Hand-over after the visit to the citrus growers' cooperative

Their pickers carry full crates by hand along narrow hillside paths. They want a small battery-driven carrier on rubber tracks, with a bed that levels itself fore and aft and sideways. Nobody rides on it; a worker steers it from a few metres away. They expect to take 20 a year.

**Load**
- Six harvest crates, each 520 x 365 x 320 mm, holding 150 kg of fruit in all. Crates nest 10 mm into each other.
- Crates are lifted on by hand, so the bed floor may stand no higher than 650 mm on level ground.

**Paths**
- Slopes up to 25°, climbed and descended fully loaded, and cross slopes up to 15°. The bed must stay level on both.
- At least 2 km/h, also uphill with the full load.
- The paths leave 950 mm of width, loaded and with the bed at any tilt. Empty, the carrier may be 1,700 mm long at most, to turn on the terraces.
- The soil is soft after irrigation: mean ground pressure 20 kPa or less, loaded. Stones and roots call for 80 mm of clearance between the tracks.

**Power and duty**
- 48 V supply and 2,000 W of rated drive power.
- Four hours' work on a charge.
- Rain, mud, long grass and dust, all season.

**Safety and handling**
- It must stop, and stay put on the 25° slope with its load, when a stop button is pressed, the control signal is lost or the power fails.
- With flat batteries it must still be possible to tow it home.
- Empty mass 260 kg or less, for their trailer.

The cooperative has its own mechanic with ordinary hand tools. How we make it, and who supplies what, is up to us.

## Design

**What the hillside asks**

I estimate 230 kg empty. With 150 kg of fruit and 11 kg of crates, that is 391 kg.

- Slope pull at 25°: 391 x 9.81 x sin 25° = 1.62 kN, or 85 Nm at each sprocket (105 mm to the track's cords). With an allowance for rolling, climbing takes about 112 Nm a side.
- Ground pressure: each track is 160 mm wide with 770 mm on the ground, so 391 x 9.81 / (2 x 0.77 x 0.16) = 15.6 kPa.

**Design decisions**

1. **The load sits over its pitch hinge.** The crates' middle lies 47.5 mm behind the hinge and 457 mm above it. Lifting them from a bed that lies 25° downhill takes 161 x 9.81 x 0.236 = 373 Nm. A hinge at the bed's front edge would be simpler to reach, but needs about 1,100 Nm. The price is a bed that overhangs the nose.

2. **The cabinet stands behind the bed.** Under the bed, a box 150 mm deep would lift the floor from 567 mm to about 700 mm, past the limit. At the rear it also balances the overhanging load.

3. **The bed levels only with the cabinet downhill.** The pitch range is 0 to 25°, raising the rear. The carrier climbs nose first and backs down. A second range for nose-down travel would need room under the bed's rear, and so a higher floor.

4. **Roll comes second, on top of pitch.** Two UCP204 pillow blocks carry the bed on an axis 58 mm above the pitch axis, with ±15° of travel.

5. **Two screw actuators, which lock themselves.** They hold without power and need no hydraulics.
   - Pitch: 6 kN on a lever of at least 160 mm gives at least 950 Nm, against 373 Nm for the crates.
   - Roll: 4 kN on at least 100 mm gives 400 Nm, against 161 x 9.81 x 0.4 x sin 15° = 163 Nm.
   - Each 20 mm pitch pin overhangs its inner lug by 23 mm to the middle of the bush. At the actuator's 7.2 kN cut-out, with half the loaded bed's weight, it bends at 4,600 x 23 / 785 = 135 MPa; at the grease hole, 17 mm from the bush's middle, a notch factor of 2.5 makes 250 MPa. C45 yields at 305 MPa.

6. **The drive motors pass each other.** Reducer, motor, brake and encoder cover take 277 mm in a row. Two rows on the sprockets' axis need 554 mm, and there are 424 mm between the drive plates. A gear pair with 94.5 mm centres therefore puts the left motor behind the axis and the right one ahead.

7. **50:1 in two stages.** A bought 20:1 planetary reducer drives 18 teeth on 45.
   - Torque: 3.2 Nm x 50 x 0.85 = 136 Nm, against 112 Nm.
   - Speed: 3,000 / 50 = 60 rpm, and 11 teeth of 60 mm make 2.4 km/h.
   - Reducer: at the 270 Nm peak it delivers 108 Nm, and is rated for 120.
   - Shaft: 42CrMo4, 30 mm. On the 26 mm left at the keyseat, the peak gives 78 MPa in shear.
   - Bearings: the gear's 4.3 kN push and a 2.9 kN track pull load the inner 6206 most, with up to 4.3 x 74.5 / 47 + 2.9 x 44 / 47 = 9.5 kN, against a static rating of 11.2 kN.

8. **A caged spring keeps the track on its teeth.** Reversing at peak torque puts 5.8 kN on the idler. The spring is preloaded to 269 N/mm x 22.5 mm = 6.05 kN, so that it yields only to stones. The 4% in hand is within a spring's tolerance, so each one's load must be measured and its nuts set to suit. Its seats meet after 8 mm, which frees 16 mm of track; jumping a tooth takes 23 mm. The tension rod runs free through the slider into the fork's bridge, so the guide takes the idler's moment and not the rod.

9. **Brakes close without power.** 5 Nm x 50 = 250 Nm a side, against 85 Nm to stand. The stop has two channels: one drops the contactor, the other the brakes and driver enables. A lost radio link opens both. For towing, a T-handle holds both brakes off through Bowden cables. One that locks would leave nothing to stop the carrier if the rope parts on a slope, so this one springs back when let go. A helper, who walks uphill of the carrier, must hold it by a cord; the cord's run and pull have to be worked out.

10. **Batteries low and central.** Two 25.6 V, 50 Ah packs in series give 2.56 kWh, or 640 W on average over four hours. On a loaded descent a chopper and a resistor take the energy that full batteries refuse.

11. **Cables follow the frame.** The leads to motors and actuators leave through glands in the cabinet's floor and end in keyed plugs. The bed's two cables run forward along the rails, cross the pitch hinge with slack, and return along the tilt frame.

**Making twenty a year**

No piece earns a press tool or a die.

- Frames: sawn S355 tube and laser-cut plate, MAG-welded in jigs. Lugs are reamed in line after welding.
- Drive plates: bored and drilled before welding, then held by bore and face.
- Bed and cabinet panels: DC01 sheet, laser-cut and folded, with notches where flanges meet.
- Idlers and rear wheels: sand-cast ductile iron, 40 of each a year. The idler's hub and rim get 2° of draft.
- Rollers: turned from C45 slugs.
- Sprockets: laser-cut from 450 HB wear plate, bolted to turned hubs so that only the ring is replaced.
- Gears: hobbed and case-hardened 16MnCr5, with ground bores.
- Housings, gear cases and encoder covers: machined 6061.
- Bought: tracks, bearings, seals, motors, reducers, brakes, encoders, actuators, batteries, electrical modules, handset and fasteners.

**Assembly and service**

1. Weld, ream, tap and coat the frames.
2. Slide in the idler forks with their springs.
3. Bolt on the shaft housings, then gears, drive units, hubs and sprockets.
4. Build the wheels on a bench, lift them in, start their bolts and slide in the shims.
5. Walk on the tracks with the forks drawn back, then tension them.
6. Fit the pitch actuator's foot, then the batteries.
7. Pin on the tilt frame, the bed and the roll actuator.
8. Mount the cabinet, connect the cables and fit the belly guard.

A battery slides out forward under the front tie. A stowed prop holds the bed up for work beneath it.

**Check against the brief**

| Target | Verdict |
|---|---|
| Six crates, 150 kg | Met: 1,100 mm between headboard and lip for 1,095 mm of crates |
| Floor at most 650 mm | Met: 567 mm |
| 25° up and down, loaded | Met on torque, backing down. Missed nose first downhill: I estimate tipping at 28°, sooner in a stop, so the controller refuses past 15°. Even there 391 x 9.81 x cos 15° x tan 28° = 2.0 kN of braking starts to lift the tail, and the brakes can give 2 x 250 / 0.105 = 4.8 kN. A lower nose-down speed must be worked out for the controller; stops from it at 15° with a dummy load must then prove that limit, or it comes down. Grip to be tested |
| Bed level at 25° and 15° | Met with the cabinet downhill, with no travel to spare; missed nose downhill. Can the cooperative back down all its slopes? |
| At least 2 km/h uphill | Met: 2.4 km/h |
| Width 950 mm | Met: 790 mm over the tracks, 830 mm loaded at full roll |
| Length 1,700 mm empty | Met: 1,555 mm at full pitch and roll, with the tow eye |
| 20 kPa | Met: 15.6 kPa |
| 80 mm clearance | Met: 100 mm under the guard's bolts |
| 48 V, 2,000 W | Met: two 1,000 W motors |
| Four hours | To be tested. Steady loaded climbing, at 1.4 kW or more, empties the batteries in under two hours, so we must ask the cooperative for its routes; above 640 W on average, the packs must grow |
| Rain, mud and dust | To be tested; bought electrics outside are IP65 or better, but our own cabinet and encoder covers have no rating yet |
| Stop and hold at 25° | Met on brake torque; stop circuit to be tested |
| Towing | Missed until the brake handle has its cord. 25° loaded takes about 2.1 kN, or 2,100 / (20 x 8) = 13 MPa beside the hole of the lug on the front cross member; it takes a shackle, to pull or lower the carrier nose uphill. The rear eye bears 2.3 kN in a straight pull, against about 1.5 kN loaded at 15°. Pulled uphill by its rear, the carrier hangs nose downhill, so past 15° the crates must come off first |
| 260 kg | To be weighed: 230 kg estimated, above my own budget of 200 kg |
| 20 a year | Met: no dedicated press tools or dies |
| Steered from a few metres | By radio handset; its range to be tested |
| Mechanic's hand tools | Met for bolted parts: spanners to 27 mm, hex keys, screwdrivers. Missed for pressed bearings: we must supply wheels and shaft units complete |

One weak spot remains in service: changing a reducer means taking the track off.

**Open points, not yet in the model below**

- Brake handle's cord: no release without it.
- 15° limit: no release until the nose-down speed is set and the stops are proved.
- Backing down: the cooperative's answer is needed before the first order.

design.py (build123d, millimetres) builds the pieces and their assembly, and ends with product, the parts list, where each made piece names the folder of its shop programs. Its other words: bodies: what moves as one, the first standing still; joins: how the copies of a body hold; joints: a tree, each at 0 in the pose drawn; stops: copies that meet at the end of a range; loops: pins that close a linkage; couples: gears, screws, belts and cables; rolls: how it runs on the floor; springs: their two ends; cables: drawn only; order: each copy with the way it comes from, and how far; show: about six seconds of the product at work; along: threaded on before the wire is fixed; carries: the load of its use; yearly: how many are made in a year; spec: the ratings, loads, sizes and flows of such a product; drives: what moves each axis; tools: tool points with their payload. Part 1 of 5:

FILE: design.py
"""Tracked orchard carrier: two rubber tracks, a control cabinet, and a bed that levels itself in pitch and roll."""
import math
from functools import cache

from build123d import *


SIDES = (1, -1)  # left, right
ENDS = (-1, 1)

# Tracks: 160 x 60 x 43 rubber crawler with steel cores
TRACK_Y, TRACK_W = 315, 160
TRACK_PITCH, TRACK_LINKS = 60, 43
CARCASS, TREAD_H, CORD = 14, 14, 9  # the cords lie CORD outside the running face
TREAD_FOOT, TREAD_TOP, TREAD_SKEW = 36, 20, 16
HORN_GAP, HORN_W, HORN_H, TRACK_WINDOW = 26, 10, 22, 32
RUN_Z = CARCASS + TREAD_H

# Wheels
REAR_X, REAR_R = -65, 90
ROLLER_XS, ROLLER_R = (125, 350, 505, 705), 57
SPROCKET_X, SPROCKET_Z, SPROCKET_R = 55, 234, 96
SPROCKET_TEETH, SPROCKET_TIP, SPROCKET_W = 11, 120, 15
TOOTH_FOOT, TOOTH_TOP = 26, 17  # the flanks lean under 10 degrees, so they hardly lift the track
IDLER_X, IDLER_Z, IDLER_R, IDLER_W = 864, 146, 104, 22
REAR_Z, ROLLER_Z = RUN_Z + REAR_R, RUN_Z + ROLLER_R
WHEELS = [(REAR_X, REAR_Z), *((x, ROLLER_Z) for x in ROLLER_XS)]
WHEEL_HALF, GROOVE_HALF, HUB_HALF, IDLER_HUB_HALF = 44, 26, 32, 27
ROLLER_GROOVE_R, ROLLER_DISH_R, ROLLER_WEB, REAR_HUB_R, IDLER_HUB_R = 29, 52, 4.5, 34, 35
ROLLER_BEARING, IDLER_BEARING, SHAFT_BEARING = (20, 47, 14), (25, 52, 15), (30, 62, 16)  # 6204, 6205, 6206, all sealed on both sides
SEAT_TIGHT, SLIP, LEAD_IN = 0.02, 0.03, 0.5
END_FLOAT = 0.25  # on each side of the rings that slide, so that no bolt loads a bearing's balls
WHEEL_PACK, IDLER_PACK, CAP_END, PACK_LEAD_IN = 100, 72, 3, 1.5  # a wheel over its two caps, whose end walls the bolts clamp to the axle
SHIM_T, SHIM_W, SHIM_H, AXLE_HOLE = 1, 26, 30, 12.5  # shims fill the room that lets a wheel in; ones of 0.5 and 1.5 make up for fold and coat
AXLE_THREAD, AXLE_TAP = 12, (22, 27)  # depth of the thread, and of its drilled hole
DRAFT, CAST_STOCK = 2, 2.5

# Track beams, derailing skids and tensioners
BEAM_T, BEAM_TOP, BEAM_EDGE, BEAM_LOBE = 3, 154, 84, 66
BEAM_IN, FORK_IN = WHEEL_PACK + 2 * SHIM_T, IDLER_PACK + 2 * SHIM_T
BEAM_X0, BEAM_X1, BEAM_TAIL_R = 152, 728, 22  # the web begins ahead of the sprocket
RUN_OUT_L, RUN_OUT_R, TOE_L, TOE_R = 24, 50, 4, 25  # each flange's edge rises from a toe, over the fold, into the web's round end, without a notch
RIB_T, RIB_H, RIB_DX = 3, 55, -22  # ribs in the beam, in line with the cross members
GUSSET_T, GUSSET_X0, GUSSET_W, GUSSET_Z = 3, -45, 65, 135  # braces the rear wheel against skid turns
SKID_XS, SKID_PIN_Z, SKID_PIN_D, SKID_T = (215, 615), 102, 22, 6
SLIDER, SLIDER_WALL, GUIDE_WALL, GUIDE_X0 = 50, 2, 2.5, 500
GUIDE_IN = SLIDER + 1.2  # takes a slider 0.5 over size in a fold 0.3 under
GUIDE_W, GUIDE_H = GUIDE_IN + 2 * GUIDE_WALL, GUIDE_IN + GUIDE_WALL
SLIDER_Z, TENSION_Z = BEAM_TOP + GUIDE_IN / 2, BEAM_TOP + 35
FORK_T, FORK_BRIDGE_T, FORK_X = 6, 12, 722
# The spring seats meet after RECOIL, which frees 16 of track; it would take 23 to lift the track over the sprocket's teeth.
RECOIL, DRAW_BACK = 8, 24  # with its nuts the fork is drawn back, to fit the track
GUIDE_X1 = FORK_X - DRAW_BACK
GUIDE_L, GUIDE_X = GUIDE_X1 - GUIDE_X0, (GUIDE_X0 + GUIDE_X1) / 2
SADDLE_T, SADDLE_XS = 4, (GUIDE_X0, GUIDE_X1 - 8)  # tie the guide to the beam's flanges
NIPPLE_THREAD, NIPPLE_L, WELD_NUT_H = 6, 5.5, 5  # DIN 71412 grease nipples on the guides and pitch pins
BEAM_FLAT = BEAM_IN - 2 * BEAM_T
# The rod runs free through the slider into the fork's bridge, so it follows the slider's play and leaves the idler's moment to the guide.
SLIDER_X0, TENSION_THREAD, TENSION_ROD_X0, TENSION_ROD_L = 480, 16, 200, 550
ABUTMENT_X, ABUTMENT_T, ABUTMENT_H, ABUTMENT_RIB_L, SEAT_T = 255, 10, 58, 90, 5
# Wire EN 10270-2 FDSiCr, ends ground; 276 N/mm, caged at 6.2 kN. Reversing at the peak of 270 N m pulls 2.6 kN, and 0.3 kN more keeps the teeth in: 5.8 kN on the idler.
SPRING_D, SPRING_WIRE, SPRING_L, SPRING_FREE, SPRING_COILS = 65, 13, 150, 172.5, 7.5
SPRING_X = ABUTMENT_X + ABUTMENT_T + SEAT_T
SHOE_X, SHOE_L, SHOE_H, SHOE_T, SHOE_POST_T = 540, 120, 55, 20, 6
SHOE_HOLES = [(-18, -42), (18, -42)]

# Chassis
CROSS_XS, CROSS_W, CROSS_H, CROSS_WALL, CROSS_TOP = (110, 280, 662), 60, 40, 2.5, 146
CROSS_L = 2 * (TRACK_Y - BEAM_IN / 2 - BEAM_T)
TUBE, TUBE_WALL = 40, 2
RAIL_Y, RAIL_Z, RAIL_X0, RAIL_X1 = 205, 370, -225, 730
RAIL_UNDER, RAIL_TOP = RAIL_Z - TUBE / 2, RAIL_Z + TUBE / 2
POST_XS, TIE_XS, BUMPER_L = (280, 652), (145, 680), 750
TIE_H = 25  # the batteries slide out under the front tie, 11 clear of their boots
REST_Y, REST_H, REST_STUD, PROP_LOCK_X = 110, 15, 16, 470
SHELF_X0, SHELF_X1, SHELF_W, SHELF_T = -258, -98, 520, 3
GUARD_X0, GUARD_X1, GUARD_W, GUARD_T, GUARD_SCREW_Y = -100, 305, 400, 2, 150
CLIP_D, CLIP_T, CLIP_REACH = 22, 1.5, 25
CLIP_Y, CLIP_Z = REST_Y + CLIP_REACH, RAIL_UNDER - CLIP_T - CLIP_D / 2
BED_CABLE_D, SMALL_CLIP_REACH = {1: 6, -1: 9}, 16  # the tilt sensor's cable runs on the left, the roll actuator's on the right
REAR_CLIP_X, RAIL_CLIP_XS, TILT_CLIP_XS = -55, (400, 560), (-90, -400)
RIVET_NUT_D, RIVET_NUT_L = 9, 14  # M6, wherever a bolt goes into the wall of a tube
CRUSH_D, CRUSH_WALL, CRUSH_PLAY = 12, 1.5, 0.2  # sleeves for M8 bolts through hollow sections
TOW_THREAD, TOW_L, TOW_SLEEVE_D, TOW_SLEEVE_WALL = 10, 55, 20, 4
RELEASE_X, RELEASE_H, RELEASE_THREAD, RELEASE_TAIL, RELEASE_TAB_T = 0, 30, 16, 55, 4  # the handle on the left rail that holds both brakes off for towing
LUG_T = 8

# Final drives, measured outward from the drive plate's outer face
PLATE_Y, PLATE_T, PLATE_BORE, PLATE_TOP = 220, 8, 72, (-10, 140)
MODULE, WHEEL_TEETH, PINION_TEETH, BACKLASH, REDUCER_RATIO = 3, 45, 18, 0.15, 20
CENTRES = MODULE * (WHEEL_TEETH + PINION_TEETH) / 2
GEAR_W, GEAR_HUB, GEAR_HUB_D, GEAR_Z, GEAR_HOLE_D = 25, 7, 50, -36, 25
ROOT_R, TOOTH_LEAD_IN = 1.4, 2  # inside corners of the hardened gears; chamfer on the ends that slide into mesh
GEAR_LAND, GEAR_LAND_D = 1, 39  # bears on the inner ring only
PINION_W, PINION_HUB, PINION_HUB_D, PINION_BORE, PINION_Z = 27, 11, 40, 22, -48
CASE_R, CASE_END_R, CASE_WALL, CASE_H, CASE_FLOOR = 86, 61, 12, 50, 8
CASE_TAP_DEPTH, CASE_DRILL_DEPTH, DOWEL_D, DOWEL_L, DOWEL_SUNK = 15, 19, 6, 16, 10
CASE_PORTS, PORT_THREAD, PORT_PITCH, PORT_L = [(0, 60), (0, -60)], 16, 1.5, 12  # fill and drain, for DIN 908 plugs
REDUCER_PILOT, REDUCER_PCD, REDUCER_L = 68, 85, 92
MOTOR_FLANGE, MOTOR_PCD, MOTOR_L, BRAKE_L, BRAKE_PCD, ENCODER_L, ENCODER_SPAN = 110, 130, 125, 36, 72, 20, 52
BRAKE_D, LEVER_Z, LEVER_T, LEVER_R, BOWDEN_D = 92, -18, 5, 84, 5  # the brake's release lever, and where its cable pulls
O_RING_D, O_RING_CORD, O_RING_GROOVE = 85, 2, (2.7, 1.5)  # in both faces of the brake, squeezed by 25 %
COVER_L, COVER_WALL, COVER_LIP, COVER_GLAND_X = 24, 2.5, 3, 31
BRAKE_KEY_W, BRAKE_KEYWAY_TOP, HUB_SCREW_Z = 5, 9.3, -6.5  # DIN 6885 key on the motor's 14 tail; set screw of the encoder's hub
CLAMP_R, CLAMP_W, CLAMP_X, CLAMP_Z, CLAMP_SEAT = 24, 16, 16, -76, 6  # the reducer's slit collar on the motor shaft
MOTOR_R, MOTOR_BOX_Z, MOTOR_BOX_W, MOTOR_BOX_H, MOTOR_BOX_L, SOCKET_SPAN = 52, -70, 46, 26, 60, 30
POWER_PLUG, SMALL_PLUG, SOCKET_L = (23, 26, 55), (17, 21, 45), 10  # keyed M23 and M17 circular plugs: thread, outside, length
REDUCER_Z = -PLATE_T - CASE_H
MOTOR_Z = REDUCER_Z - REDUCER_L
BRAKE_Z = MOTOR_Z - MOTOR_L
ENCODER_Z = BRAKE_Z - BRAKE_L
HOUSING_L, HOUSING_D, HOUSING_FLANGE_D, HOUSING_FLANGE_T, HOUSING_PCD, HOUSING_SPIGOT = 68, 80, 118, 12, 100, 7
SHAFT_D, COLLAR_D, COLLAR_Z0, COLLAR_Z1, SEAL_BORE, SEAL_W = 30, 37, 12, 43, 40, 7
SPROCKET_AT, SPROCKET_HUB, SPROCKET_HUB_D = TRACK_Y - PLATE_Y, (-20, 20), 48
SPROCKET_FLANGE_D, SPROCKET_PCD, SPROCKET_SPOKES, SPROCKET_PLAY = 82, 66, 5, 0.3
SHAFT_Z0, SHAFT_Z1 = GEAR_Z + 0.5, SPROCKET_AT + SPROCKET_HUB[1] - 0.5
KEY_W, KEY_H, KEY_SUNK, KEYWAY_TOP, KEYWAY_R = 8, 7, 4, 18.3, 0.5  # DIN 6885 keys on a 30 shaft, one in each hub
KEYSEAT_W, KEYWAY_W = KEY_W - 0.03, KEY_W + 0.04  # P9 in the shaft, D10 in the hubs
KEYS = [(SHAFT_Z0, 1, 28), (SHAFT_Z1, -1, 36)]  # square-ended, in seats that open to the shaft's ends: end, way in, length
KEYSEATS = [(end + way * length / 2, length + KEY_W) for end, way, length in KEYS]  # middle and length
PINION_KEY_W, PINION_KEYWAY_TOP = 6, 13.8  # DIN 6885 key on a 22 shaft
END_WASHER_D, END_WASHER_T, SHAFT_THREAD, SHAFT_TAP = 44, 5, 10, (23, 28)
GRASS_GUARD_L, GRASS_GUARD_D = 16, 94

# Batteries: two of 25.6 V 50 Ah in series
BATTERY_X, BATTERY_Y, BATTERY_L, BATTERY_W, BATTERY_H, BATTERY_PLAY = 457, 112, 330, 134, 180, 1.2
TRAY_T, TRAY_H, PAD_T, TRAY_SCREW_DY, TRAY_SCREW_DX = 2, 35, 5, 48, -14
STRAP_W, STRAP_T, CUSHION_T = 30, 2, 4  # the cushions are 6 thick before the strap is bolted down
TRAY_SPAN = CROSS_XS[2] - CROSS_XS[1]
BATTERY_Z = CROSS_TOP + TRAY_T + PAD_T
POLE_X, POLE_Y, POLE_D, POLE_H = -145, 45, 20, 12
PACK_FUSE_SPAN, PACK_FUSE_FOOT, PACK_FUSE_H, PACK_FUSE_LEADS = 110, 5, 30, 50

# Tilt frame, measured from the pitch hinge
HINGE_X, HINGE_Z, PITCH, PITCH_MAX = 675, 430, 13, 25
TILT_X0, TILT_X1, TILT_Y, TILT_W, TILT_H, TILT_WALL = -560, 140, 160, 30, 50, 2
TILT_BEAM_XS, TILT_BEAM_Z = (-530, -280, 110), -5
TILT_BEAM_L = 2 * TILT_Y - TILT_W
PIN_D, PITCH_PIN_L, ROLL_PIN_L, PIN_LAND = 20, 85, 60, 4
KEEPER_T, KEEPER_SLOT, KEEPER_SUNK, KEEPER_HOLES = 4, 4.3, 4, [(-18, -18), (18, -18)]  # axle holder after DIN 15058
GREASE_TAP, GREASE_WAY, GREASE_GROOVE = (9, 50), 3, (-38, -70, 1)  # depth of thread and bore in a pitch pin; cross hole; groove's ends and depth
PITCH_LUG_YS = (193, 217)
SLEEVE_D, SLEEVE_L, SLEEVE_Y, BUSH_D, BUSH_L, BUSH_FLANGE, SLEEVE_PLAY = 32, 43, 186, 25, 40, 2.5, 0.25
PAD_L, PAD_W, PAD_H = 130, 44, 10
PILLOW_H, PILLOW_BOLTS, PILLOW_BASE, RING_SHORT, RING_LONG = 33.3, 95, 15, 12.7, 18.3  # UCP204 pillow block
PAD_TOP = TILT_BEAM_Z + CROSS_H / 2 + PAD_H
ROLL_Z, ROLL, ROLL_MAX = PAD_TOP + PILLOW_H, 2, 15
PILLOW_XS = (TILT_BEAM_XS[0], TILT_BEAM_XS[2])
PROP_BOLTS, PROP_W, PROP_T = [(-485, 10), (-130, -10)], 25, 5  # the service prop lies stowed on the tilt rail

# Actuators
EYE_D, EYE_W, EYE_GAP, EYE_LUG_H, EYE_LUG_R = 12, 25, 26, 28, 16
CLEVIS_GRIP, CLIP_GROOVE_D, CLIP_GROOVE_W = EYE_GAP + 2 * LUG_T + 0.3, 9, 1.3  # groove for a DIN 6799 clip, size 9
FOOT_X, FOOT_Z = 665, 200
PITCH_EYE = (TILT_BEAM_XS[1], TILT_BEAM_Z - CROSS_H / 2 - EYE_LUG_H)
PITCH_CLOSED, PITCH_STROKE, ROLL_CLOSED, ROLL_STROKE = 322, 80, 273, 65  # the end switches open just past each axis's range
PITCH_RAM_SIZES, ROLL_RAM_SIZES = (50, 30, 68, 58, 58), (42, 24, 54, 46, 48)  # tube, rod, gear housing, motor, and its offset
PITCH_SOCKET, ROLL_SOCKET = Pos(92, 0, 47) * Rot(0, 90, 0), Pos(60, 0, 22) * Rot(180, 0, 0)  # on the gear housings
ROLL_RAM_X, STUB_Y, STUB_L = -662, -125, 128
ROLL_FOOT = (STUB_Y, TILT_BEAM_Z + TUBE / 2 + EYE_LUG_H)
ROLL_EYE = (-30, 335)
BRACKET_T, BRACKET_W, BRACKET_H, BRACKET_BOLTS = 8, 64, 84, (36, 62)
BRACKET_Y = ROLL_EYE[0] - EYE_LUG_H - TUBE / 2

# Bed, measured from the pitch hinge
BED_X0, BED_X1, BED_Y, BED_UNDER, BED_H, BED_RAIL_W, BED_WALL = -625, 505, 262, 96, 40, 20, 2
BED_TOP = BED_UNDER + BED_H
BED_BAR_XS, BED_BAR_L = (BED_X0 + TUBE / 2, -210, BED_X1 - TUBE / 2), 2 * (BED_Y - BED_RAIL_W)
RING_OFFSET = (RING_LONG - RING_SHORT) / 2
BEARER_XS = (PILLOW_XS[0] + RING_OFFSET, PILLOW_XS[1] - RING_OFFSET)
ROLL_LUG_GAP = RING_SHORT + RING_LONG + 1
BED_T, BED_BEND_R, FLOOR_W, LIP_Z = 1.5, 2, 548, 200
FLOOR_Z = BED_TOP + BED_T
HEAD_X, HEAD_W, HEAD_TOP, HEAD_FLANGE = -597, 570, 370, 23
SIDE_X0, SIDE_Y, SIDE_KNEE, SIDE_BELLY, SIDE_TOP, SIDE_CUT = -595, 287, 116, 156, 216, 35
SIDE_L, SIDE_MID = BED_X1 - SIDE_X0, (BED_X1 + SIDE_X0) / 2
CLEAT_DX, CLEAT_T, HOOK_YS, HOOK_W, HOOK_T = 295, 2, (-210, -70, 70, 210), 16, 5
HOOP_D, HOOP_WALL, HOOP_Y, HOOP_TOP, HOOP_R = 22, 2.5, 120, 558, 55
HOOP_FOOT, HOOP_HOLE = BED_UNDER - 3, HOOP_D + SLEEVE_PLAY  # the legs are welded through the head bar
HOOP_X = HEAD_X - BED_T - HOOP_D / 2
YOKE_X, YOKE_W = HOOP_X - HOOP_D / 2 - LUG_T, 270
BED_SENSOR_Y, SENSOR_SPAN = 70, 56
BRACKET_STUB_L = 52
CRATE_L, CRATE_W, CRATE_H, CRATE_NEST, CRATE_X0 = 520, 365, 320, 10, -595
CRATE_XS = [CRATE_X0 + (k + 0.5) * CRATE_W for k in range(3)]

# Cabinet, measured from the middle of its back
CAB_X, CAB_Z, CAB_W, CAB_H, CAB_D, CAB_T, CAB_RIM = -103, 658, 500, 500, 130, 1.2, 25
DOOR_GAP, DOOR_D, DOOR_PIN_IN, DOOR_PIN_HOLE, EAR_T, DOOR_PLAY, DOOR_OPEN = 4, 16, 8, 5.3, 5, 1, 105
DOOR_X = -CAB_D - DOOR_GAP - DOOR_D
DOOR_PIN = (DOOR_X + DOOR_PIN_IN, -CAB_W / 2 + DOOR_PIN_IN)
STAY_W, STAY_T, STAY_Z, STAY_PLAY, STAY_RAIL_L, STAY_REACH = 16, 3, 221.5, 0.3, 200, 10
STAY_EYE, STAY_PIN, STAY_RAIL_Z = (DOOR_X + CAB_T + STAY_REACH, -112), (CAB_T - CAB_D + STAY_REACH, 20), CAB_H / 2 - CAB_RIM + 2
FRICTION_T, WAVE_GAP = STAY_RAIL_Z - STAY_Z - STAY_T, 0.7  # a wave washer pinches the stay between two nylon washers
PANEL_HOLE = 22.3  # IEC 60947-5-1 hole for 22 mm controls
LOCK_Y = 205  # a flush lock in the door's colour
BOSS_D, BOSS_H, BOSS_THREAD, MOUNTS = 22, 10, 8, [(x, y) for x in (-104, -22) for y in (-235, 235)]
GLANDS = [(-86, y) for y in (100, 50, 0, -50, -100)] + [(-48, y) for y in (75, 25, -25, -75)]
KEY_SWITCH_AT = (-48, 165)
DUMP_Z, DUMP_L, DUMP_W, DUMP_H, DUMP_HOLES, DUMP_GLAND = 60, 360, 80, 40, (340, 50), (-135, 232)  # the braking resistor stands off the back wall
HANDSET_AT, MAGNET_D, MAGNET_T, MAGNET_SPAN = (-28, -120), 20, 5, 110  # it clings to the left wall
LEFT_WALL = {"stop": (-80, 165), "antenna": (-80, 100), "isolator": (-80, 20), "socket": (-80, -90)}
PANEL, PANEL_T, PANEL_SCREWS, STANDOFF_L = 430, 4, 400, 12
# Places on the mounting plate, to the right and up as seen through the door
DRIVERS_AT, DRIVER_HOLES = [(-105, -120), (105, -120)], (156, 90)
FUSE_AT, CONTACTOR_AT, RESISTOR_AT, RELAY_AT = (-160, -30), (-140, 40), (-140, 95), (-140, 118)
CHARGE_FUSE_AT, CONTROL_FUSE_AT = (-160, -55), (-40, 112)
BARS_AT, BRIDGE_AT, CHOPPER_AT = [(0, 10), (0, -30)], (140, -5), (135, 52)
CONVERTER_AT, RECEIVER_AT, CHASSIS_SENSOR_AT = (-30, 160), (-140, 155), (-30, 75)
BOARD_AT, BOARD_L, BOARD_W, BOARD_T, BOARD_HOLES, SPACER_L = (120, 125), 150, 100, 1.6, (70, 90), 10
SPANS = {"fuse": 90, "small fuse": 44, "contactor": 72, "resistor": 62, "relay": 62, "bar": 124, "bridge": 112, "chopper": 112, "converter": 96, "receiver": 76}
FOOT_T, TERMINAL_H, DRIVER_H, ISOLATOR_STUDS = 4, 8, 32, 26
DRIVER_TERMINALS = {"plus": (-45, 38), "minus": (-15, 38), "u": (-20, -38), "v": (0, -38), "w": (20, -38), "can": (45, 38), "signals": (50, -38)}
WALL_DEPTHS = {"key": 40, "stop": 45, "antenna": 22, "socket": 26, "isolator": 54}
BOARD_PLUGS = {"supply": (-62, 30), "stop": (-53, 43), "contactor": (-59, -30), "left brake": (-50, -43), "right brake": (50, -43), "left driver": (-16, -43), "right driver": (16, -43),
               "bridge": (62, -30), "receiver": (-16, 43), "chassis sensor": (16, 43), "bed sensor": (62, 30), "radio stop": (-35, 43), "precharge": (-62, -8), "chopper": (62, -12)}


# ---------------------------------------------------------------- places and outlines

def polar(r, angle, x=0, y=0):
    return x + r * math.cos(math.radians(angle)), y + r * math.sin(math.radians(angle))


def grid(dx, dy, x=0, y=0):
    return [(x + i * dx / 2, y + j * dy / 2) for i in ENDS for j in ENDS]


def pair(span, x=0, y=0):
    return [(x + i * span / 2, y) for i in ENDS]


def across(x, y, z, way=1):
    """A place whose own z points across the carrier."""
    return Pos(x, y, z) * Rot(-90 * way, 0, 0)


def lengthwise(x, y, z, way=1):
    """A place whose own z points along the carrier."""
    return Pos(x, y, z) * Rot(0, 90 * way, 0)


def point(place, x=0, y=0, z=0):
    return [round(v, 3) for v in (place * Pos(x, y, z)).position]


def heading(place, x=0, y=0, z=0):
    return [round(v, 6) for v in (place * Pos(x, y, z)).position - place.position]


def tangents(circles):
    """For circles (x, y, r) in anticlockwise order: the outward direction of the straight that leaves each one."""
    return [math.degrees(math.atan2(b[1] - a[1], b[0] - a[0]) - math.acos((a[2] - b[2]) / math.dist(a[:2], b[:2])))
            for a, b in zip(circles, [*circles[1:], circles[0]])]


def wrap(*circles, plane=Plane.XY):
    """The outline that a band takes round circles (x, y, r); r = 0 is a corner."""
    leaves = tangents(circles)
    with BuildSketch(plane) as outline:
        with BuildLine():
            for k, (x, y, r) in enumerate(circles):
                nx, ny, nr = circles[(k + 1) % len(circles)]
                if r:
                    CenterArc((x, y), r, leaves[k - 1], (leaves[k] - leaves[k - 1]) % 360)
                Line(polar(r, leaves[k], x, y), polar(nr, leaves[k], nx, ny))
        make_face()
    return outline.sketch


def half_section(*points, both=False):
    """The section (radius, z) of a round piece; both: mirrored about z = 0."""
    with BuildSketch(Plane.XZ) as section:
        Polygon(*points, *([(r, -z) for r, z in reversed(points)] if both else []), align=None)
    return section.sketch


def folded(points, t, r, plane=Plane.XZ):
    """The section of sheet, t thick, bent to an inner radius r along a centre line."""
    line = [Vector(*p) for p in points]
    ways = [(b - a).normalized() for a, b in zip(line, line[1:])]
    normals = [Vector(-w.Y, w.X) for w in ways]
    mitres = [normals[0], *((a + b) / (1 + a.dot(b)) for a, b in zip(normals, normals[1:])), normals[-1]]
    left, right = ([p + m * s * t / 2 for p, m in zip(line, mitres)] for s in (1, -1))
    with BuildSketch(plane) as section:
        Polygon(*right, *reversed(left), align=None)
        for k in range(1, len(line) - 1):
            inner, outer = (left[k], right[k]) if ways[k - 1].cross(ways[k]).Z > 0 else (right[k], left[k])
            fillet(section.vertices().sort_by_distance(inner)[0], r)
            fillet(section.vertices().sort_by_distance(outer)[0], r + t)
    return section.sketch


def box_section(w, h, wall):
    """Cold-formed hollow section, to run along x."""
    with BuildSketch(Plane.YZ) as section:
        RectangleRounded(w, h, 2 * wall)
        RectangleRounded(w - 2 * wall, h - 2 * wall, wall, mode=Mode.SUBTRACT)
    return section.sketch


def gear_outline(teeth, plane):
    """Involute spur teeth, 20 degrees, with one tooth on +x."""
    pitch = MODULE * teeth / 2
    base, tip, root = pitch * math.cos(math.radians(20)), pitch + MODULE, pitch - 1.25 * MODULE
    involute = lambda r: math.tan(math.acos(min(base / r, 1))) - math.acos(min(base / r, 1))
    half = lambda r: math.degrees((math.pi * MODULE / 2 - BACKLASH) / (2 * pitch) + involute(pitch) - involute(r))
    low = max(base, root)
    radii = [low + (tip - low) * f for f in (0, 0.1, 0.3, 0.6, 1)]
    with BuildSketch(plane) as outline:
        with BuildLine():
            for k in range(teeth):
                mid, step = 360 * k / teeth, 360 / teeth
                for s in ENDS:
                    Spline(*(polar(r, mid + s * half(r)) for r in radii))
                    if root < base:
                        Line(polar(root, mid + s * half(root)), polar(base, mid + s * half(base)))
                CenterArc((0, 0), tip, mid - half(tip), 2 * half(tip))
                CenterArc((0, 0), root, mid + half(root), step - 2 * half(root))
        make_face()
        fillet([v for v in outline.vertices() if math.hypot(v.X, v.Y) < root + 0.01], ROOT_R)
    return outline.sketch


def hub_hole(d, z0, z1):
    """Section points of a bore with a lead-in at each end."""
    return [(d / 2 + LEAD_IN, z0), (d / 2, z0 + LEAD_IN), (d / 2, z1 - LEAD_IN), (d / 2 + LEAD_IN, z1)]


def keyed_bore(d, z0, z1, width, top):
    with BuildPart() as bore:
        revolve(half_section((0, z0), *hub_hole(d, z0, z1), (0, z1)), Axis.Z)
        with BuildSketch(Plane.XY.offset(z0)):
            RectangleRounded(top, width, KEYWAY_R, align=(Align.MIN, Align.CENTER))
        extrude(amount=z1 - z0)
    return bore.part


def tooth_lead_in(teeth, z, way):
    """The section that a chamfer takes off a gear's end at z; way: toward its other end."""
    tip = MODULE * (teeth + 2) / 2
    return half_section((tip - TOOTH_LEAD_IN - 1, z - way), (tip + 1, z - way), (tip + 1, z + way * (TOOTH_LEAD_IN + 1)))


def spoke_windows(count, inner, outer, spoke, corner, plane):
    with BuildSketch(plane) as windows:
        Circle(outer)
        Circle(inner, mode=Mode.SUBTRACT)
        with PolarLocations(outer / 2 + 1, count):
            Rectangle(outer + 2, spoke, mode=Mode.SUBTRACT)
        fillet(windows.vertices(), corner)
    return windows.sketch


def tapped_end(thread, core, end, way, tap, drill):
    """Section points of a tapped centre hole, from the drill's point out to the end face."""
    return [(0, end - way * (drill + 0.3 * core)), (core / 2, end - way * drill), (core / 2, end - way * tap), (thread / 2, end - way * tap), (thread / 2, end)]


UP = (Align.CENTER, Align.CENTER, Align.MIN)
DOWN = (Align.CENTER, Align.CENTER, Align.MAX)

TRACK_WHEELS = [(SPROCKET_X, SPROCKET_Z, SPROCKET_R), (REAR_X, REAR_Z, REAR_R), (ROLLER_XS[-1], ROLLER_Z, ROLLER_R), (IDLER_X, IDLER_Z, IDLER_R)]
TRACK_LEAVES = tangents(TRACK_WHEELS)


def track_station(links):
    """The running face so many links on from the sprocket's top tooth; its z points outward."""
    course = []
    for k, (x, z, r) in enumerate(TRACK_WHEELS):
        start, end, (nx, nz, nr) = TRACK_LEAVES[k - 1], TRACK_LEAVES[k], TRACK_WHEELS[(k + 1) % len(TRACK_WHEELS)]
        course.append((math.radians((end - start) % 360) * (r + CORD), math.dist(polar(r, end, x, z), polar(nr, end, nx, nz))))
    loop = sum(map(sum, course))
    s = (links * loop / TRACK_LINKS + math.radians((90 - TRACK_LEAVES[-1]) % 360) * (SPROCKET_R + CORD)) % loop
    for k, ((x, z, r), (arc, straight)) in enumerate(zip(TRACK_WHEELS, course)):
        if s <= arc + straight:
            angle = TRACK_LEAVES[k - 1] + math.degrees(min(s, arc) / (r + CORD))
            px, pz = polar(max(s - arc, 0), angle + 90, *polar(r, angle, x, z))
            return Pos(px, 0, pz) * Rot(0, 90 - angle, 0)
        s -= arc + straight


TOP_RUN = TRACK_LEAVES[-1] % 360
SHOE = Pos(SHOE_X, 0, SPROCKET_Z + (SPROCKET_R - 0.5 - (SHOE_X - SPROCKET_X) * math.cos(math.radians(TOP_RUN))) / math.sin(math.radians(TOP_RUN))) * Rot(0, 90 - TOP_RUN, 0)
SHOE_BOLTS = [tuple(point(SHOE, x, 0, z)[::2]) for x, z in SHOE_HOLES]
CASE_SCREWS = [*(polar(CASE_R - CASE_WALL / 2, a) for a in (90, 150, 210, 270)), *(polar(CASE_END_R - CASE_WALL / 2, a, CENTRES) for a in (-50, 50))]
CASE_DOWELS = [polar(CASE_R - CASE_WALL / 2, 170), polar(CASE_END_R - CASE_WALL / 2, -15, CENTRES)]  # they pass the shaft's bolt as the drive slides in
HOUSING_SCREWS = [polar(HOUSING_PCD / 2, a) for a in range(45, 360, 90)]
REDUCER_SCREWS = [polar(REDUCER_PCD / 2, a) for a in range(45, 360, 90)]
MOTOR_SCREWS = [polar(MOTOR_PCD / 2, a) for a in range(45, 360, 90)]
BRAKE_SCREWS = [polar(BRAKE_PCD / 2, a) for a in range(30, 360, 120)]
COVER_SCREWS = [polar(BRAKE_PCD / 2, a) for a in range(90, 360, 120)]
SPROCKET_SCREWS = [polar(SPROCKET_PCD / 2, 360 * k / SPROCKET_SPOKES) for k in range(SPROCKET_SPOKES)]
BOX_SOCKETS = [(lengthwise(MOTOR_BOX_W / 2, MOTOR_BOX_H / 2, s * SOCKET_SPAN / 2), plug) for s, plug in zip(SIDES, (POWER_PLUG, SMALL_PLUG))]
TRAY_SCREW_YS = [s * BATTERY_Y + k * TRAY_SCREW_DY for s in SIDES for k in (-1, 0, 1)]
STAY_OPEN = polar(math.dist(DOOR_PIN, STAY_EYE), math.degrees(math.atan2(STAY_EYE[1] - DOOR_PIN[1], STAY_EYE[0] - DOOR_PIN[0])) + DOOR_OPEN, *DOOR_PIN)
STAY_SHUT_L, STAY_OPEN_L = math.dist(STAY_EYE, STAY_PIN), math.dist(STAY_OPEN, STAY_PIN)
BOARD_SCREWS = [(i * BOARD_HOLES[0], j * BOARD_HOLES[1] / 2) for i in (-1, 0, 1) for j in ENDS]
PANEL_M4 = [*(p for at in DRIVERS_AT for p in grid(*DRIVER_HOLES, *at)), *(p for at in BARS_AT for p in pair(SPANS["bar"], *at)),
            *pair(SPANS["fuse"], *FUSE_AT), *pair(SPANS["contactor"], *CONTACTOR_AT), *pair(SPANS["resistor"], *RESISTOR_AT),
            *pair(SPANS["bridge"], *BRIDGE_AT), *pair(SPANS["converter"], *CONVERTER_AT), *pair(SPANS["receiver"], *RECEIVER_AT),
            *pair(SENSOR_SPAN, *CHASSIS_SENSOR_AT), *pair(SPANS["small fuse"], *CHARGE_FUSE_AT), *pair(SPANS["small fuse"], *CONTROL_FUSE_AT),
            *pair(SPANS["relay"], *RELAY_AT), *pair(SPANS["chopper"], *CHOPPER_AT)]
PANEL_M3 = [(BOARD_AT[0] + x, BOARD_AT[1] + y) for x, y in BOARD_SCREWS]

DRIVE = {s: Plane((SPROCKET_X, s * PLATE_Y, SPROCKET_Z), x_dir=(-s, 0, 0), z_dir=(0, s, 0)).location for s in SIDES}
MOTOR = {s: DRIVE[s] * Pos(CENTRES, 0, 0) for s in SIDES}  # the left motor lies behind the sprocket, the right one ahead
MESH = Rot(0, 0, 180 / PINION_TEETH)
TILT = Pos(HINGE_X, 0, HINGE_Z) * Rot(0, PITCH, 0)
BED = TILT * Pos(0, 0, ROLL_Z) * Rot(ROLL, 0, 0) * Pos(0, 0, -ROLL_Z)
CABINET = Pos(CAB_X, 0, CAB_Z)
MOUNTING = Plane((CAB_X - STANDOFF_L - PANEL_T, 0, CAB_Z), x_dir=(0, -1, 0), z_dir=(-1, 0, 0)).location
YOKE = BED * Plane((YOKE_X, 0, ROLL_EYE[1]), x_dir=(0, -1, 0), z_dir=(-1, 0, 0)).location
STAY = CABINET * Plane((*STAY_EYE, STAY_Z), x_dir=Vector(STAY_PIN) - Vector(STAY_EYE), z_dir=(0, 0, 1)).location
CROSSWISE = Rot(0, 0, 90)


def ram(foot, eye, pin):
    """An actuator's place at its case's eye (z along the rod, y along the pins) and its length between the eyes."""
    way = Vector(eye) - Vector(foot)
    return Plane(foot, x_dir=Vector(pin).cross(way), z_dir=way).location, way.length


PITCH_RAM, PITCH_RAM_L = ram(point(TILT, PITCH_EYE[0], 0, PITCH_EYE[1]), (FOOT_X, 0, FOOT_Z), (0, 1, 0))
ROLL_RAM, ROLL_RAM_L = ram(point(TILT, ROLL_RAM_X, *ROLL_FOOT), point(BED, ROLL_RAM_X, *ROLL_EYE), heading(TILT, -1, 0, 0))
FLARE = math.degrees(math.atan2(SIDE_Y - BED_Y - BED_T / 2, SIDE_BELLY - SIDE_KNEE))
SIDE = {s: BED * Pos(SIDE_MID, 0, 0) * Rot(0, 0, 90 - 90 * s) for s in SIDES}
ON_FLARE = Pos(0, SIDE_Y, SIDE_BELLY) * Rot(-FLARE - 90, 0, 0) * Pos(0, 15, BED_T / 2)


# ---------------------------------------------------------------- chassis

@cache
def make_track_beam():
    half, top = (BEAM_IN + BEAM_T) / 2, BEAM_TOP - BEAM_T / 2
    fold, toe = BEAM_TOP - 2 * BEAM_T, (BEAM_X0 - TOE_L, CROSS_TOP + 1)
    lobes = [p for x in ROLLER_XS for p in ((x - 45, BEAM_EDGE), (x - 14, BEAM_LOBE), (x + 14, BEAM_LOBE), (x + 45, BEAM_EDGE))][:-2]
    with BuildPart() as beam:
        extrude(folded([(-half, 0), (-half, top), (half, top), (half, 0)], BEAM_T, BEAM_T, Plane.YZ), BEAM_X1 + 10, both=True)
        with BuildSketch(Plane.XZ) as side:
            Polygon((REAR_X, REAR_Z - BEAM_TAIL_R), (REAR_X + 35, REAR_Z - BEAM_TAIL_R), (30, BEAM_EDGE), *lobes, (BEAM_X1, BEAM_LOBE), (BEAM_X1, REAR_Z + BEAM_TAIL_R),
                    (GUIDE_X1, REAR_Z + BEAM_TAIL_R), (GUIDE_X1, BEAM_TOP + 5), (BEAM_X0, BEAM_TOP + 5), (BEAM_X0, fold), toe, (SPROCKET_X, CROSS_TOP + 1), (REAR_X, REAR_Z + BEAM_TAIL_R), align=None)
            fillet([v for v in side.vertices() if v.Y < REAR_Z and v.X > REAR_X], 18)
            fillet(side.vertices().sort_by_distance(toe)[0], TOE_R)
            with Locations((REAR_X, REAR_Z)):
                Circle(BEAM_TAIL_R)
            with Locations(*WHEELS, *((x, SKID_PIN_Z) for x in SKID_XS)):
                Circle(AXLE_HOLE / 2, mode=Mode.SUBTRACT)
        extrude(amount=BEAM_IN, both=True, mode=Mode.INTERSECT)
        with BuildSketch(Plane.XY.offset(fold)):
            with BuildLine():
                cut = Polyline((BEAM_X0 + RUN_OUT_L, BEAM_FLAT / 2), (SPROCKET_X, BEAM_FLAT / 2), (SPROCKET_X, -BEAM_FLAT / 2), (BEAM_X0 + RUN_OUT_L, -BEAM_FLAT / 2))
                RadiusArc(cut @ 0, cut @ 1, RUN_OUT_R)
            make_face()
        extrude(amount=3 * BEAM_T, mode=Mode.SUBTRACT)
        for s in SIDES:
            axis = Vector(BEAM_X0, s * BEAM_FLAT / 2, fold)
            with BuildSketch(Plane(axis, x_dir=(0, 1, 0), z_dir=(1, 0, 0)), mode=Mode.PRIVATE) as quarter:
                Rectangle(3 * BEAM_T, 3 * BEAM_T, align=(Align.MIN if s > 0 else Align.MAX, Align.MIN))
            add(Solid.extrude_linear_with_rotation(quarter.sketch.face(), axis, (RUN_OUT_L, 0, 0), s * 90), mode=Mode.SUBTRACT)
    return beam.part


@cache
def make_beam_rib():
    half = BEAM_IN / 2 - 0.15
    with BuildPart() as rib:
        with BuildSketch(Plane.YZ):
            Polygon((-half, -RIB_H), (half, -RIB_H), (half, -6), (half - 6, 0), (6 - half, 0), (-half, -6), align=None)
        extrude(amount=RIB_T / 2, both=True)
    return rib.part


@cache
def make_tail_gusset():
    x = CROSS_XS[0] - CROSS_W / 2
    with BuildPart() as gusset:
        with BuildSketch():
            Polygon((GUSSET_X0, 0), (GUSSET_X0, -10), (x - 10, -GUSSET_W), (x, -GUSSET_W), (x, 0), align=None)
        extrude(amount=GUSSET_T / 2, both=True)
    return gusset.part


@cache
def make_drive_member():
    with BuildPart() as member:
        extrude(box_section(CROSS_W, CROSS_H, CROSS_WALL), CROSS_L / 2, both=True)
        with Locations(*((s * GUARD_SCREW_Y, 0, -CROSS_H / 2) for s in SIDES)):
            Hole(RIVET_NUT_D / 2, 5)
    return member.part


@cache
def make_cross_member():
    with BuildPart() as member:
        add(make_drive_member())
        with Locations(*((y, -TRAY_SCREW_DX, CROSS_H / 2) for y in TRAY_SCREW_YS)):
            Hole(RIVET_NUT_D / 2, 5)
    return member.part


@cache
def make_post():
    with BuildPart() as post:
        extrude(box_section(TUBE, TUBE, TUBE_WALL), RAIL_UNDER - CROSS_TOP)
        with Locations(across(25, TUBE / 2, 0)):
            Hole(2.5, 5)  # vent and drain
    return post.part


@cache
def make_rail():
    with BuildPart() as rail:
        extrude(box_section(TUBE, TUBE, TUBE_WALL), RAIL_X1 - RAIL_X0)
        with Locations(across(PROP_LOCK_X - RAIL_X0, 0, 0)):
            Hole(4.5)  # takes the service prop's bolt
        with Locations(*((x - RAIL_X0, 0, TUBE / 2) for x in RAIL_CLIP_XS), (REAR_CLIP_X - RAIL_X0, 0, -TUBE / 2)):
            Hole(RIVET_NUT_D / 2, 5)
    return rail.part


def tie(height):
    with BuildPart() as tube:
        extrude(box_section(TUBE, height, TUBE_WALL), RAIL_Y - TUBE / 2, both=True)
        with Locations((0, 0, -height / 2)):
            Hole(2.5, 5)  # vent and drain
    return tube.part


@cache
def make_tie_tube():
    return tie(TIE_H)


@cache
def make_rest_tube():
    with BuildPart() as tube:
        add(tie(TUBE))
        with Locations(*pair(2 * REST_Y)):
            Hole(RIVET_NUT_D / 2)  # rest pads above, cable clips below
        with Locations(*(across(x, -TUBE / 2, 0) for x, _ in pair(PACK_FUSE_SPAN))):
            Hole(RIVET_NUT_D / 2, 5)
    return tube.part


@cache
def make_bumper_bar():
    with BuildPart() as bar:
        extrude(box_section(TUBE, TUBE, TUBE_WALL), BUMPER_L / 2, both=True)
        with Locations(across(0, 0, 0)):
            Hole((TOW_SLEEVE_D + SLEEVE_PLAY) / 2)
    return bar.part


def bolt_sleeve(d, wall):
    with BuildPart() as sleeve:
        Cylinder(d / 2, TUBE, align=UP)
        Hole(d / 2 - wall)
    return sleeve.part


@cache
def make_crush_sleeve():
    return bolt_sleeve(CRUSH_D, CRUSH_WALL)


@cache
def make_tow_sleeve():
    """The eye's collar and its nut bear on this, not on the bumper's walls."""
    return bolt_sleeve(TOW_SLEEVE_D, TOW_SLEEVE_WALL)


@cache
def make_release_tab():
    with BuildPart() as tab:
        extrude(wrap((-22, -RELEASE_H, 0), (22, -RELEASE_H, 0), (0, 0, 17), plane=Plane.XZ), RELEASE_TAB_T / 2, both=True)
        with Locations(across(0, 0, 0)):
            Hole(RELEASE_THREAD / 2 + 0.25)
    return tab.part


def drive_plate(side):
    """Carries the bearing housing outside and closes the gear case inside."""
    top, foot = RAIL_UNDER - SPROCKET_Z, CROSS_TOP - SPROCKET_Z
    t0, t1 = sorted(-side * (x - SPROCKET_X) for x in PLATE_TOP)
    f0, f1 = sorted(-side * (x - SPROCKET_X) for x in (SPROCKET_X - 25, CROSS_XS[0] + CROSS_W / 2))
    with BuildPart() as plate:
        extrude(wrap((f0, foot, 0), (f1, foot, 0), (CENTRES, 0, CASE_END_R + 2), (t1, top, 0), (t0, top, 0), (0, 0, CASE_R + 2)), -PLATE_T)
        CounterSinkHole(PLATE_BORE / 2, PLATE_BORE / 2 + LEAD_IN, counter_sink_angle=90)
        with Locations(*HOUSING_SCREWS):
            Hole(4)  # M8
        with Locations(*CASE_SCREWS):
            Hole(3.3)
        with Locations(*(Pos(x, y, -PLATE_T) * Rot(180, 0, 0) for x, y in CASE_DOWELS)):
            CounterSinkHole(DOWEL_D / 2 + 0.01, DOWEL_D / 2 + 2 * LEAD_IN, counter_sink_angle=90)
    return plate.part


@cache
def make_left_drive_plate():
    return drive_plate(1)


@cache
def make_right_drive_plate():
    return drive_plate(-1)


def pin_lug(height, half_foot, tip):
    with BuildPart() as lug:
        extrude(wrap((-half_foot, -height, 0), (half_foot, -height, 0), (0, 0, tip)), LUG_T / 2, both=True)
        Hole(PIN_D / 2)
        with Locations(*KEEPER_HOLES):
            Hole(3)  # M6
    return lug.part


@cache
def make_pitch_lug():
    return pin_lug(HINGE_Z - RAIL_TOP, 36, 22)


@cache
def make_foot_lug():
    with BuildPart() as lug:
        x, z = CROSS_XS[2] - FOOT_X, CROSS_TOP - FOOT_Z
        extrude(wrap((x - 24, z, 0), (x + 24, z, 0), (0, 0, EYE_LUG_R)), LUG_T / 2, both=True)
        Hole(EYE_D / 2)
    return lug.part


@cache
def make_shelf():
    with BuildPart() as shelf:
        with BuildSketch():
            with Locations(((SHELF_X0 + SHELF_X1) / 2 - CAB_X, 0)):
                RectangleRounded(SHELF_X1 - SHELF_X0, SHELF_W, 8)
            with Locations((-65, 0)):
                RectangleRounded(106, 350, 15, mode=Mode.SUBTRACT)  # the glands hang through
            with Locations(*MOUNTS):
                Circle(BOSS_THREAD / 2 + 0.5, mode=Mode.SUBTRACT)
        extrude(amount=SHELF_T)
    return shelf.part


@cache
def make_belly_guard():
    with BuildPart() as guard:
        extrude(folded([(GUARD_X0 - 25, 35), (GUARD_X0, -GUARD_T / 2), (GUARD_X1, -GUARD_T / 2)], GUARD_T, BED_BEND_R), GUARD_W / 2, both=True)
        with Locations(*((x, s * GUARD_SCREW_Y) for x in CROSS_XS[:2] for s in SIDES)):
            Hole(3.5, 5)
        with Locations(*((x, y) for x in (-40, 195) for y in (-120, 0, 120))):
            Hole(10, 5)  # drains
    return guard.part


@cache
def make_battery_tray():
    half = (BATTERY_W + BATTERY_PLAY + TRAY_T) / 2
    with BuildPart() as tray:
        extrude(folded([(-half, TRAY_H), (-half, TRAY_T / 2), (half, TRAY_T / 2), (half, TRAY_H)], TRAY_T, BED_BEND_R, Plane.YZ), TRAY_SPAN / 2 + 16, both=True)
        with GridLocations(TRAY_SPAN, TRAY_SCREW_DY, 2, 3):
            Hole(3.5, 5)
    return tray.part


@cache
def make_battery_pad():
    with BuildPart() as pad:
        with BuildSketch():
            RectangleRounded(BATTERY_L - 10, BATTERY_W - 6, 6)
        extrude(amount=PAD_T)
    return pad.part


@cache
def make_battery_strap():
    leg, foot, top = (BATTERY_L + BATTERY_PLAY + STRAP_T) / 2, TRAY_SPAN / 2 + 12, PAD_T + BATTERY_H + CUSHION_T + STRAP_T / 2
    half = [(leg, top), (leg, STRAP_T / 2), (foot, STRAP_T / 2)]
    with BuildPart() as strap:
        extrude(folded([*((-x, z) for x, z in reversed(half)), *half], STRAP_T, BED_BEND_R), STRAP_W / 2, both=True)
        with Locations(*pair(TRAY_SPAN)):
            Hole(3.5, 5)
    return strap.part


# ---------------------------------------------------------------- wheels and tensioners

def hub_bore(bearing, half):
    """Section points of two bearing seats with a shoulder between them, from the middle outward."""
    seat, floor = (bearing[1] - SEAT_TIGHT) / 2, half - bearing[2]
    return [(bearing[1] / 2 - 3, floor), (seat, floor), (seat, half - LEAD_IN), (seat + LEAD_IN, half)]


@cache
def make_roller():
    with BuildPart() as roller:
        revolve(half_section(*hub_bore(ROLLER_BEARING, HUB_HALF), (ROLLER_DISH_R - 2, HUB_HALF), (ROLLER_DISH_R, HUB_HALF + 2), (ROLLER_DISH_R, WHEEL_HALF),
                             (ROLLER_R - 1.5, WHEEL_HALF), (ROLLER_R, WHEEL_HALF - 1.5), (ROLLER_R, HUB_HALF - ROLLER_WEB), (ROLLER_GROOVE_R, HUB_HALF - ROLLER_WEB), both=True), Axis.Z)
    return roller.part


def rear_wheel_body(stock=0):
    """stock: what the casting has over on its treads and hub faces."""
    hub, tread = HUB_HALF + stock, REAR_R + stock
    with BuildPart() as wheel:
        with BuildSketch(Plane.XZ) as section:
            rim = [(tread - 0.7, WHEEL_HALF), (tread, GROOVE_HALF)] if stock else [(tread - 1, WHEEL_HALF), (tread, WHEEL_HALF - 1), (tread, GROOVE_HALF)]
            half = [(0, hub), (REAR_HUB_R + 1 - stock, hub), (REAR_HUB_R + 2, HUB_HALF - 1), (REAR_R - 10, HUB_HALF - 1), (REAR_R - 8, WHEEL_HALF), *rim, (REAR_HUB_R, GROOVE_HALF)]
            Polygon(*half, *((r, -z) for r, z in reversed(half)), align=None)
            fillet([v for v in section.vertices() if v.X in (REAR_HUB_R, REAR_R - 10)], 3)
        revolve(axis=Axis.Z)
        for s in ENDS:
            windows = spoke_windows(5, REAR_HUB_R + 8, REAR_R - 15, 18, 7, Plane.XY.offset(s * HUB_HALF))
            extrude(windows, 7, dir=(0, 0, -s), taper=3, mode=Mode.SUBTRACT)
    return wheel.part


@cache
def make_rear_wheel():
    with BuildPart() as wheel:
        add(rear_wheel_body())
        revolve(half_section((0, HUB_HALF), *reversed(hub_bore(ROLLER_BEARING, HUB_HALF)), both=True), Axis.Z, mode=Mode.SUBTRACT)
    return wheel.part


def idler_body(stock=0):
    """stock: what the casting has over on its hub faces."""
    lean, hub = math.tan(math.radians(DRAFT)), IDLER_HUB_HALF + stock
    with BuildPart() as idler:
        with BuildSketch(Plane.XZ) as section:
            half = [(0, hub), (IDLER_HUB_R - lean * (hub - 4), hub), (IDLER_HUB_R, 4), (IDLER_R - 11, 4), (IDLER_R - 9, IDLER_W / 2), (IDLER_R - lean * IDLER_W / 2, IDLER_W / 2)]
            Polygon(*half, (IDLER_R, 0), *((r, -z) for r, z in reversed(half)), align=None)
            fillet([v for v in section.vertices() if abs(v.Y) == 4], 4)
        revolve(axis=Axis.Z)
        with BuildSketch():
            with PolarLocations(64, 4):
                Circle(23)
        extrude(amount=6, both=True, taper=-3, mode=Mode.SUBTRACT)
    return idler.part

@cache
def make_idler():
    with BuildPart() as idler:
        add(idler_body())
        revolve(half_section((0, IDLER_HUB_HALF), *reversed(hub_bore(IDLER_BEARING, IDLER_HUB_HALF)), both=True), Axis.Z, mode=Mode.SUBTRACT)
    return idler.part


def axle(d, length, lead_in):
    """Stands still between two plates, with an M12 bolt in each end."""
    r, end = d / 2, length / 2
    with BuildPart() as part:
        revolve(half_section(*tapped_end(AXLE_THREAD, 10.2, end, 1, *AXLE_TAP), (r - lead_in, end), (r, end - lead_in), both=True), Axis.Z)
    return part.part


@cache
def make_roller_axle():
    return axle(ROLLER_BEARING[0] - SLIP, WHEEL_PACK - 2 * CAP_END, 0.8)


@cache
def make_idler_axle():
    return axle(IDLER_BEARING[0] - SLIP, IDLER_PACK - 2 * CAP_END, 0.8)


def dust_cap(bearing, length):
    """Pressed on the axle's end: it stops the inner ring, and its disc keeps mud off the bearing's seal."""
    bore, boss, disc = (bearing[0] - SLIP - SEAT_TIGHT) / 2, bearing[0] / 2 + 3.5, bearing[1] / 2 + 3.5
    with BuildPart() as cap:
        revolve(half_section((bore, LEAD_IN), (bore + LEAD_IN, 0), (boss, 0), (boss, 1.5), (disc, 1.5), (disc, 3.5), (boss, 3.5), (boss, length - PACK_LEAD_IN), (boss - PACK_LEAD_IN, length),
                             (AXLE_HOLE / 2, length), (AXLE_HOLE / 2, length - CAP_END), (bore, length - CAP_END)), Axis.Z)
    return cap.part


@cache
def make_roller_cap():
    return dust_cap(ROLLER_BEARING, WHEEL_PACK / 2 - HUB_HALF - END_FLOAT)


@cache
def make_idler_cap():
    return dust_cap(IDLER_BEARING, IDLER_PACK / 2 - IDLER_HUB_HALF - END_FLOAT)


@cache
def make_axle_shim():
    """Slid up over a bolt that has been started."""
    with BuildPart() as shim:
        with BuildSketch(Plane.XZ):
            with Locations((0, AXLE_THREAD)):
                RectangleRounded(SHIM_W, SHIM_H, 3, align=(Align.CENTER, Align.MAX))
            add(wrap((0, 0, AXLE_HOLE / 2), (0, SHIM_H, AXLE_HOLE / 2)), mode=Mode.SUBTRACT)
        extrude(amount=SHIM_T / 2, both=True)
    return shim.part


@cache
def make_skid():
    (a, b), low, high = SKID_XS, RUN_Z + 6, RUN_Z + 23
    with BuildPart() as skid:
        with BuildSketch(Plane.XZ):
            Polygon((a - 52, high), (a - 25, low), (b + 25, low), (b + 52, high), align=None)
            for x in SKID_XS:
                add(wrap((x - 30, high, 0), (x + 30, high, 0), (x, SKID_PIN_Z, 20)))
            with Locations(*((x, SKID_PIN_Z) for x in SKID_XS)):
                Circle(SKID_PIN_D / 2 + 0.15, mode=Mode.SUBTRACT)
        extrude(amount=SKID_T / 2, both=True)
    return skid.part


@cache
def make_skid_pin():
    return axle(SKID_PIN_D, WHEEL_PACK, PACK_LEAD_IN)


@cache
def make_guide_channel():
    """The beam's web closes it to a square, with no seam inside."""
    y, top = (GUIDE_IN + GUIDE_WALL) / 2, GUIDE_H - GUIDE_WALL / 2
    with BuildPart() as channel:
        extrude(folded([(-y, 0), (-y, top), (y, top), (y, 0)], GUIDE_WALL, GUIDE_WALL, Plane.YZ), GUIDE_L / 2, both=True)
        with Locations(across(0, y, GUIDE_IN / 2)):
            Hole(NIPPLE_THREAD / 2 + 0.25, 5)
    return channel.part


@cache
def make_slider():
    with BuildPart() as tube:
        extrude(box_section(SLIDER, SLIDER, SLIDER_WALL), FORK_X - SLIDER_X0)
    return tube.part


@cache
def make_fork_bridge():
    with BuildPart() as bridge:
        Box(SLIDER + 2, FORK_IN, FORK_BRIDGE_T, align=UP)
        with Locations((SLIDER_Z - TENSION_Z, 0)):
            Hole(TENSION_THREAD / 2)
    return bridge.part


@cache
def make_fork_arm():
    x, z, half = FORK_X - IDLER_X, SLIDER_Z - IDLER_Z, SLIDER / 2 + 1
    with BuildPart() as arm:
        extrude(wrap((x, z - half, 0), (0, 0, 20), (x + 30, z + half, 0), (x, z + half, 0), plane=Plane.XZ), FORK_T / 2, both=True)
        with Locations(across(0, 0, 0)):
            Hole(AXLE_HOLE / 2)
    return arm.part


@cache
def make_abutment():
    with BuildPart() as plate:
        Box(ABUTMENT_T, BEAM_FLAT, ABUTMENT_H, align=(Align.MIN, Align.CENTER, Align.MIN))
        with Locations(lengthwise(0, 0, TENSION_Z - BEAM_TOP)):
            Hole(TENSION_THREAD / 2 + 0.75)
    return plate.part


@cache
def make_abutment_rib():
    """Stands over one of the beam's flanges."""
    with BuildPart() as rib:
        with BuildSketch(Plane.XZ):
            Polygon((0, 0), (ABUTMENT_RIB_L, 0), (ABUTMENT_RIB_L, 6), (6, ABUTMENT_H - 4), (0, ABUTMENT_H - 4), align=None)
        extrude(amount=SADDLE_T / 2, both=True)
    return rib.part


@cache
def make_guide_saddle():
    half = GUIDE_W / 2
    with BuildPart() as saddle:
        with BuildSketch(Plane.YZ):
            add(wrap((-BEAM_FLAT / 2, 0, 0), (BEAM_FLAT / 2, 0, 0), (half, GUIDE_H, 9), (-half, GUIDE_H, 9)))
            RectangleRounded(GUIDE_W + 0.3, 2 * GUIDE_H + 0.3, 4, mode=Mode.SUBTRACT)
        extrude(amount=SADDLE_T)
    return saddle.part
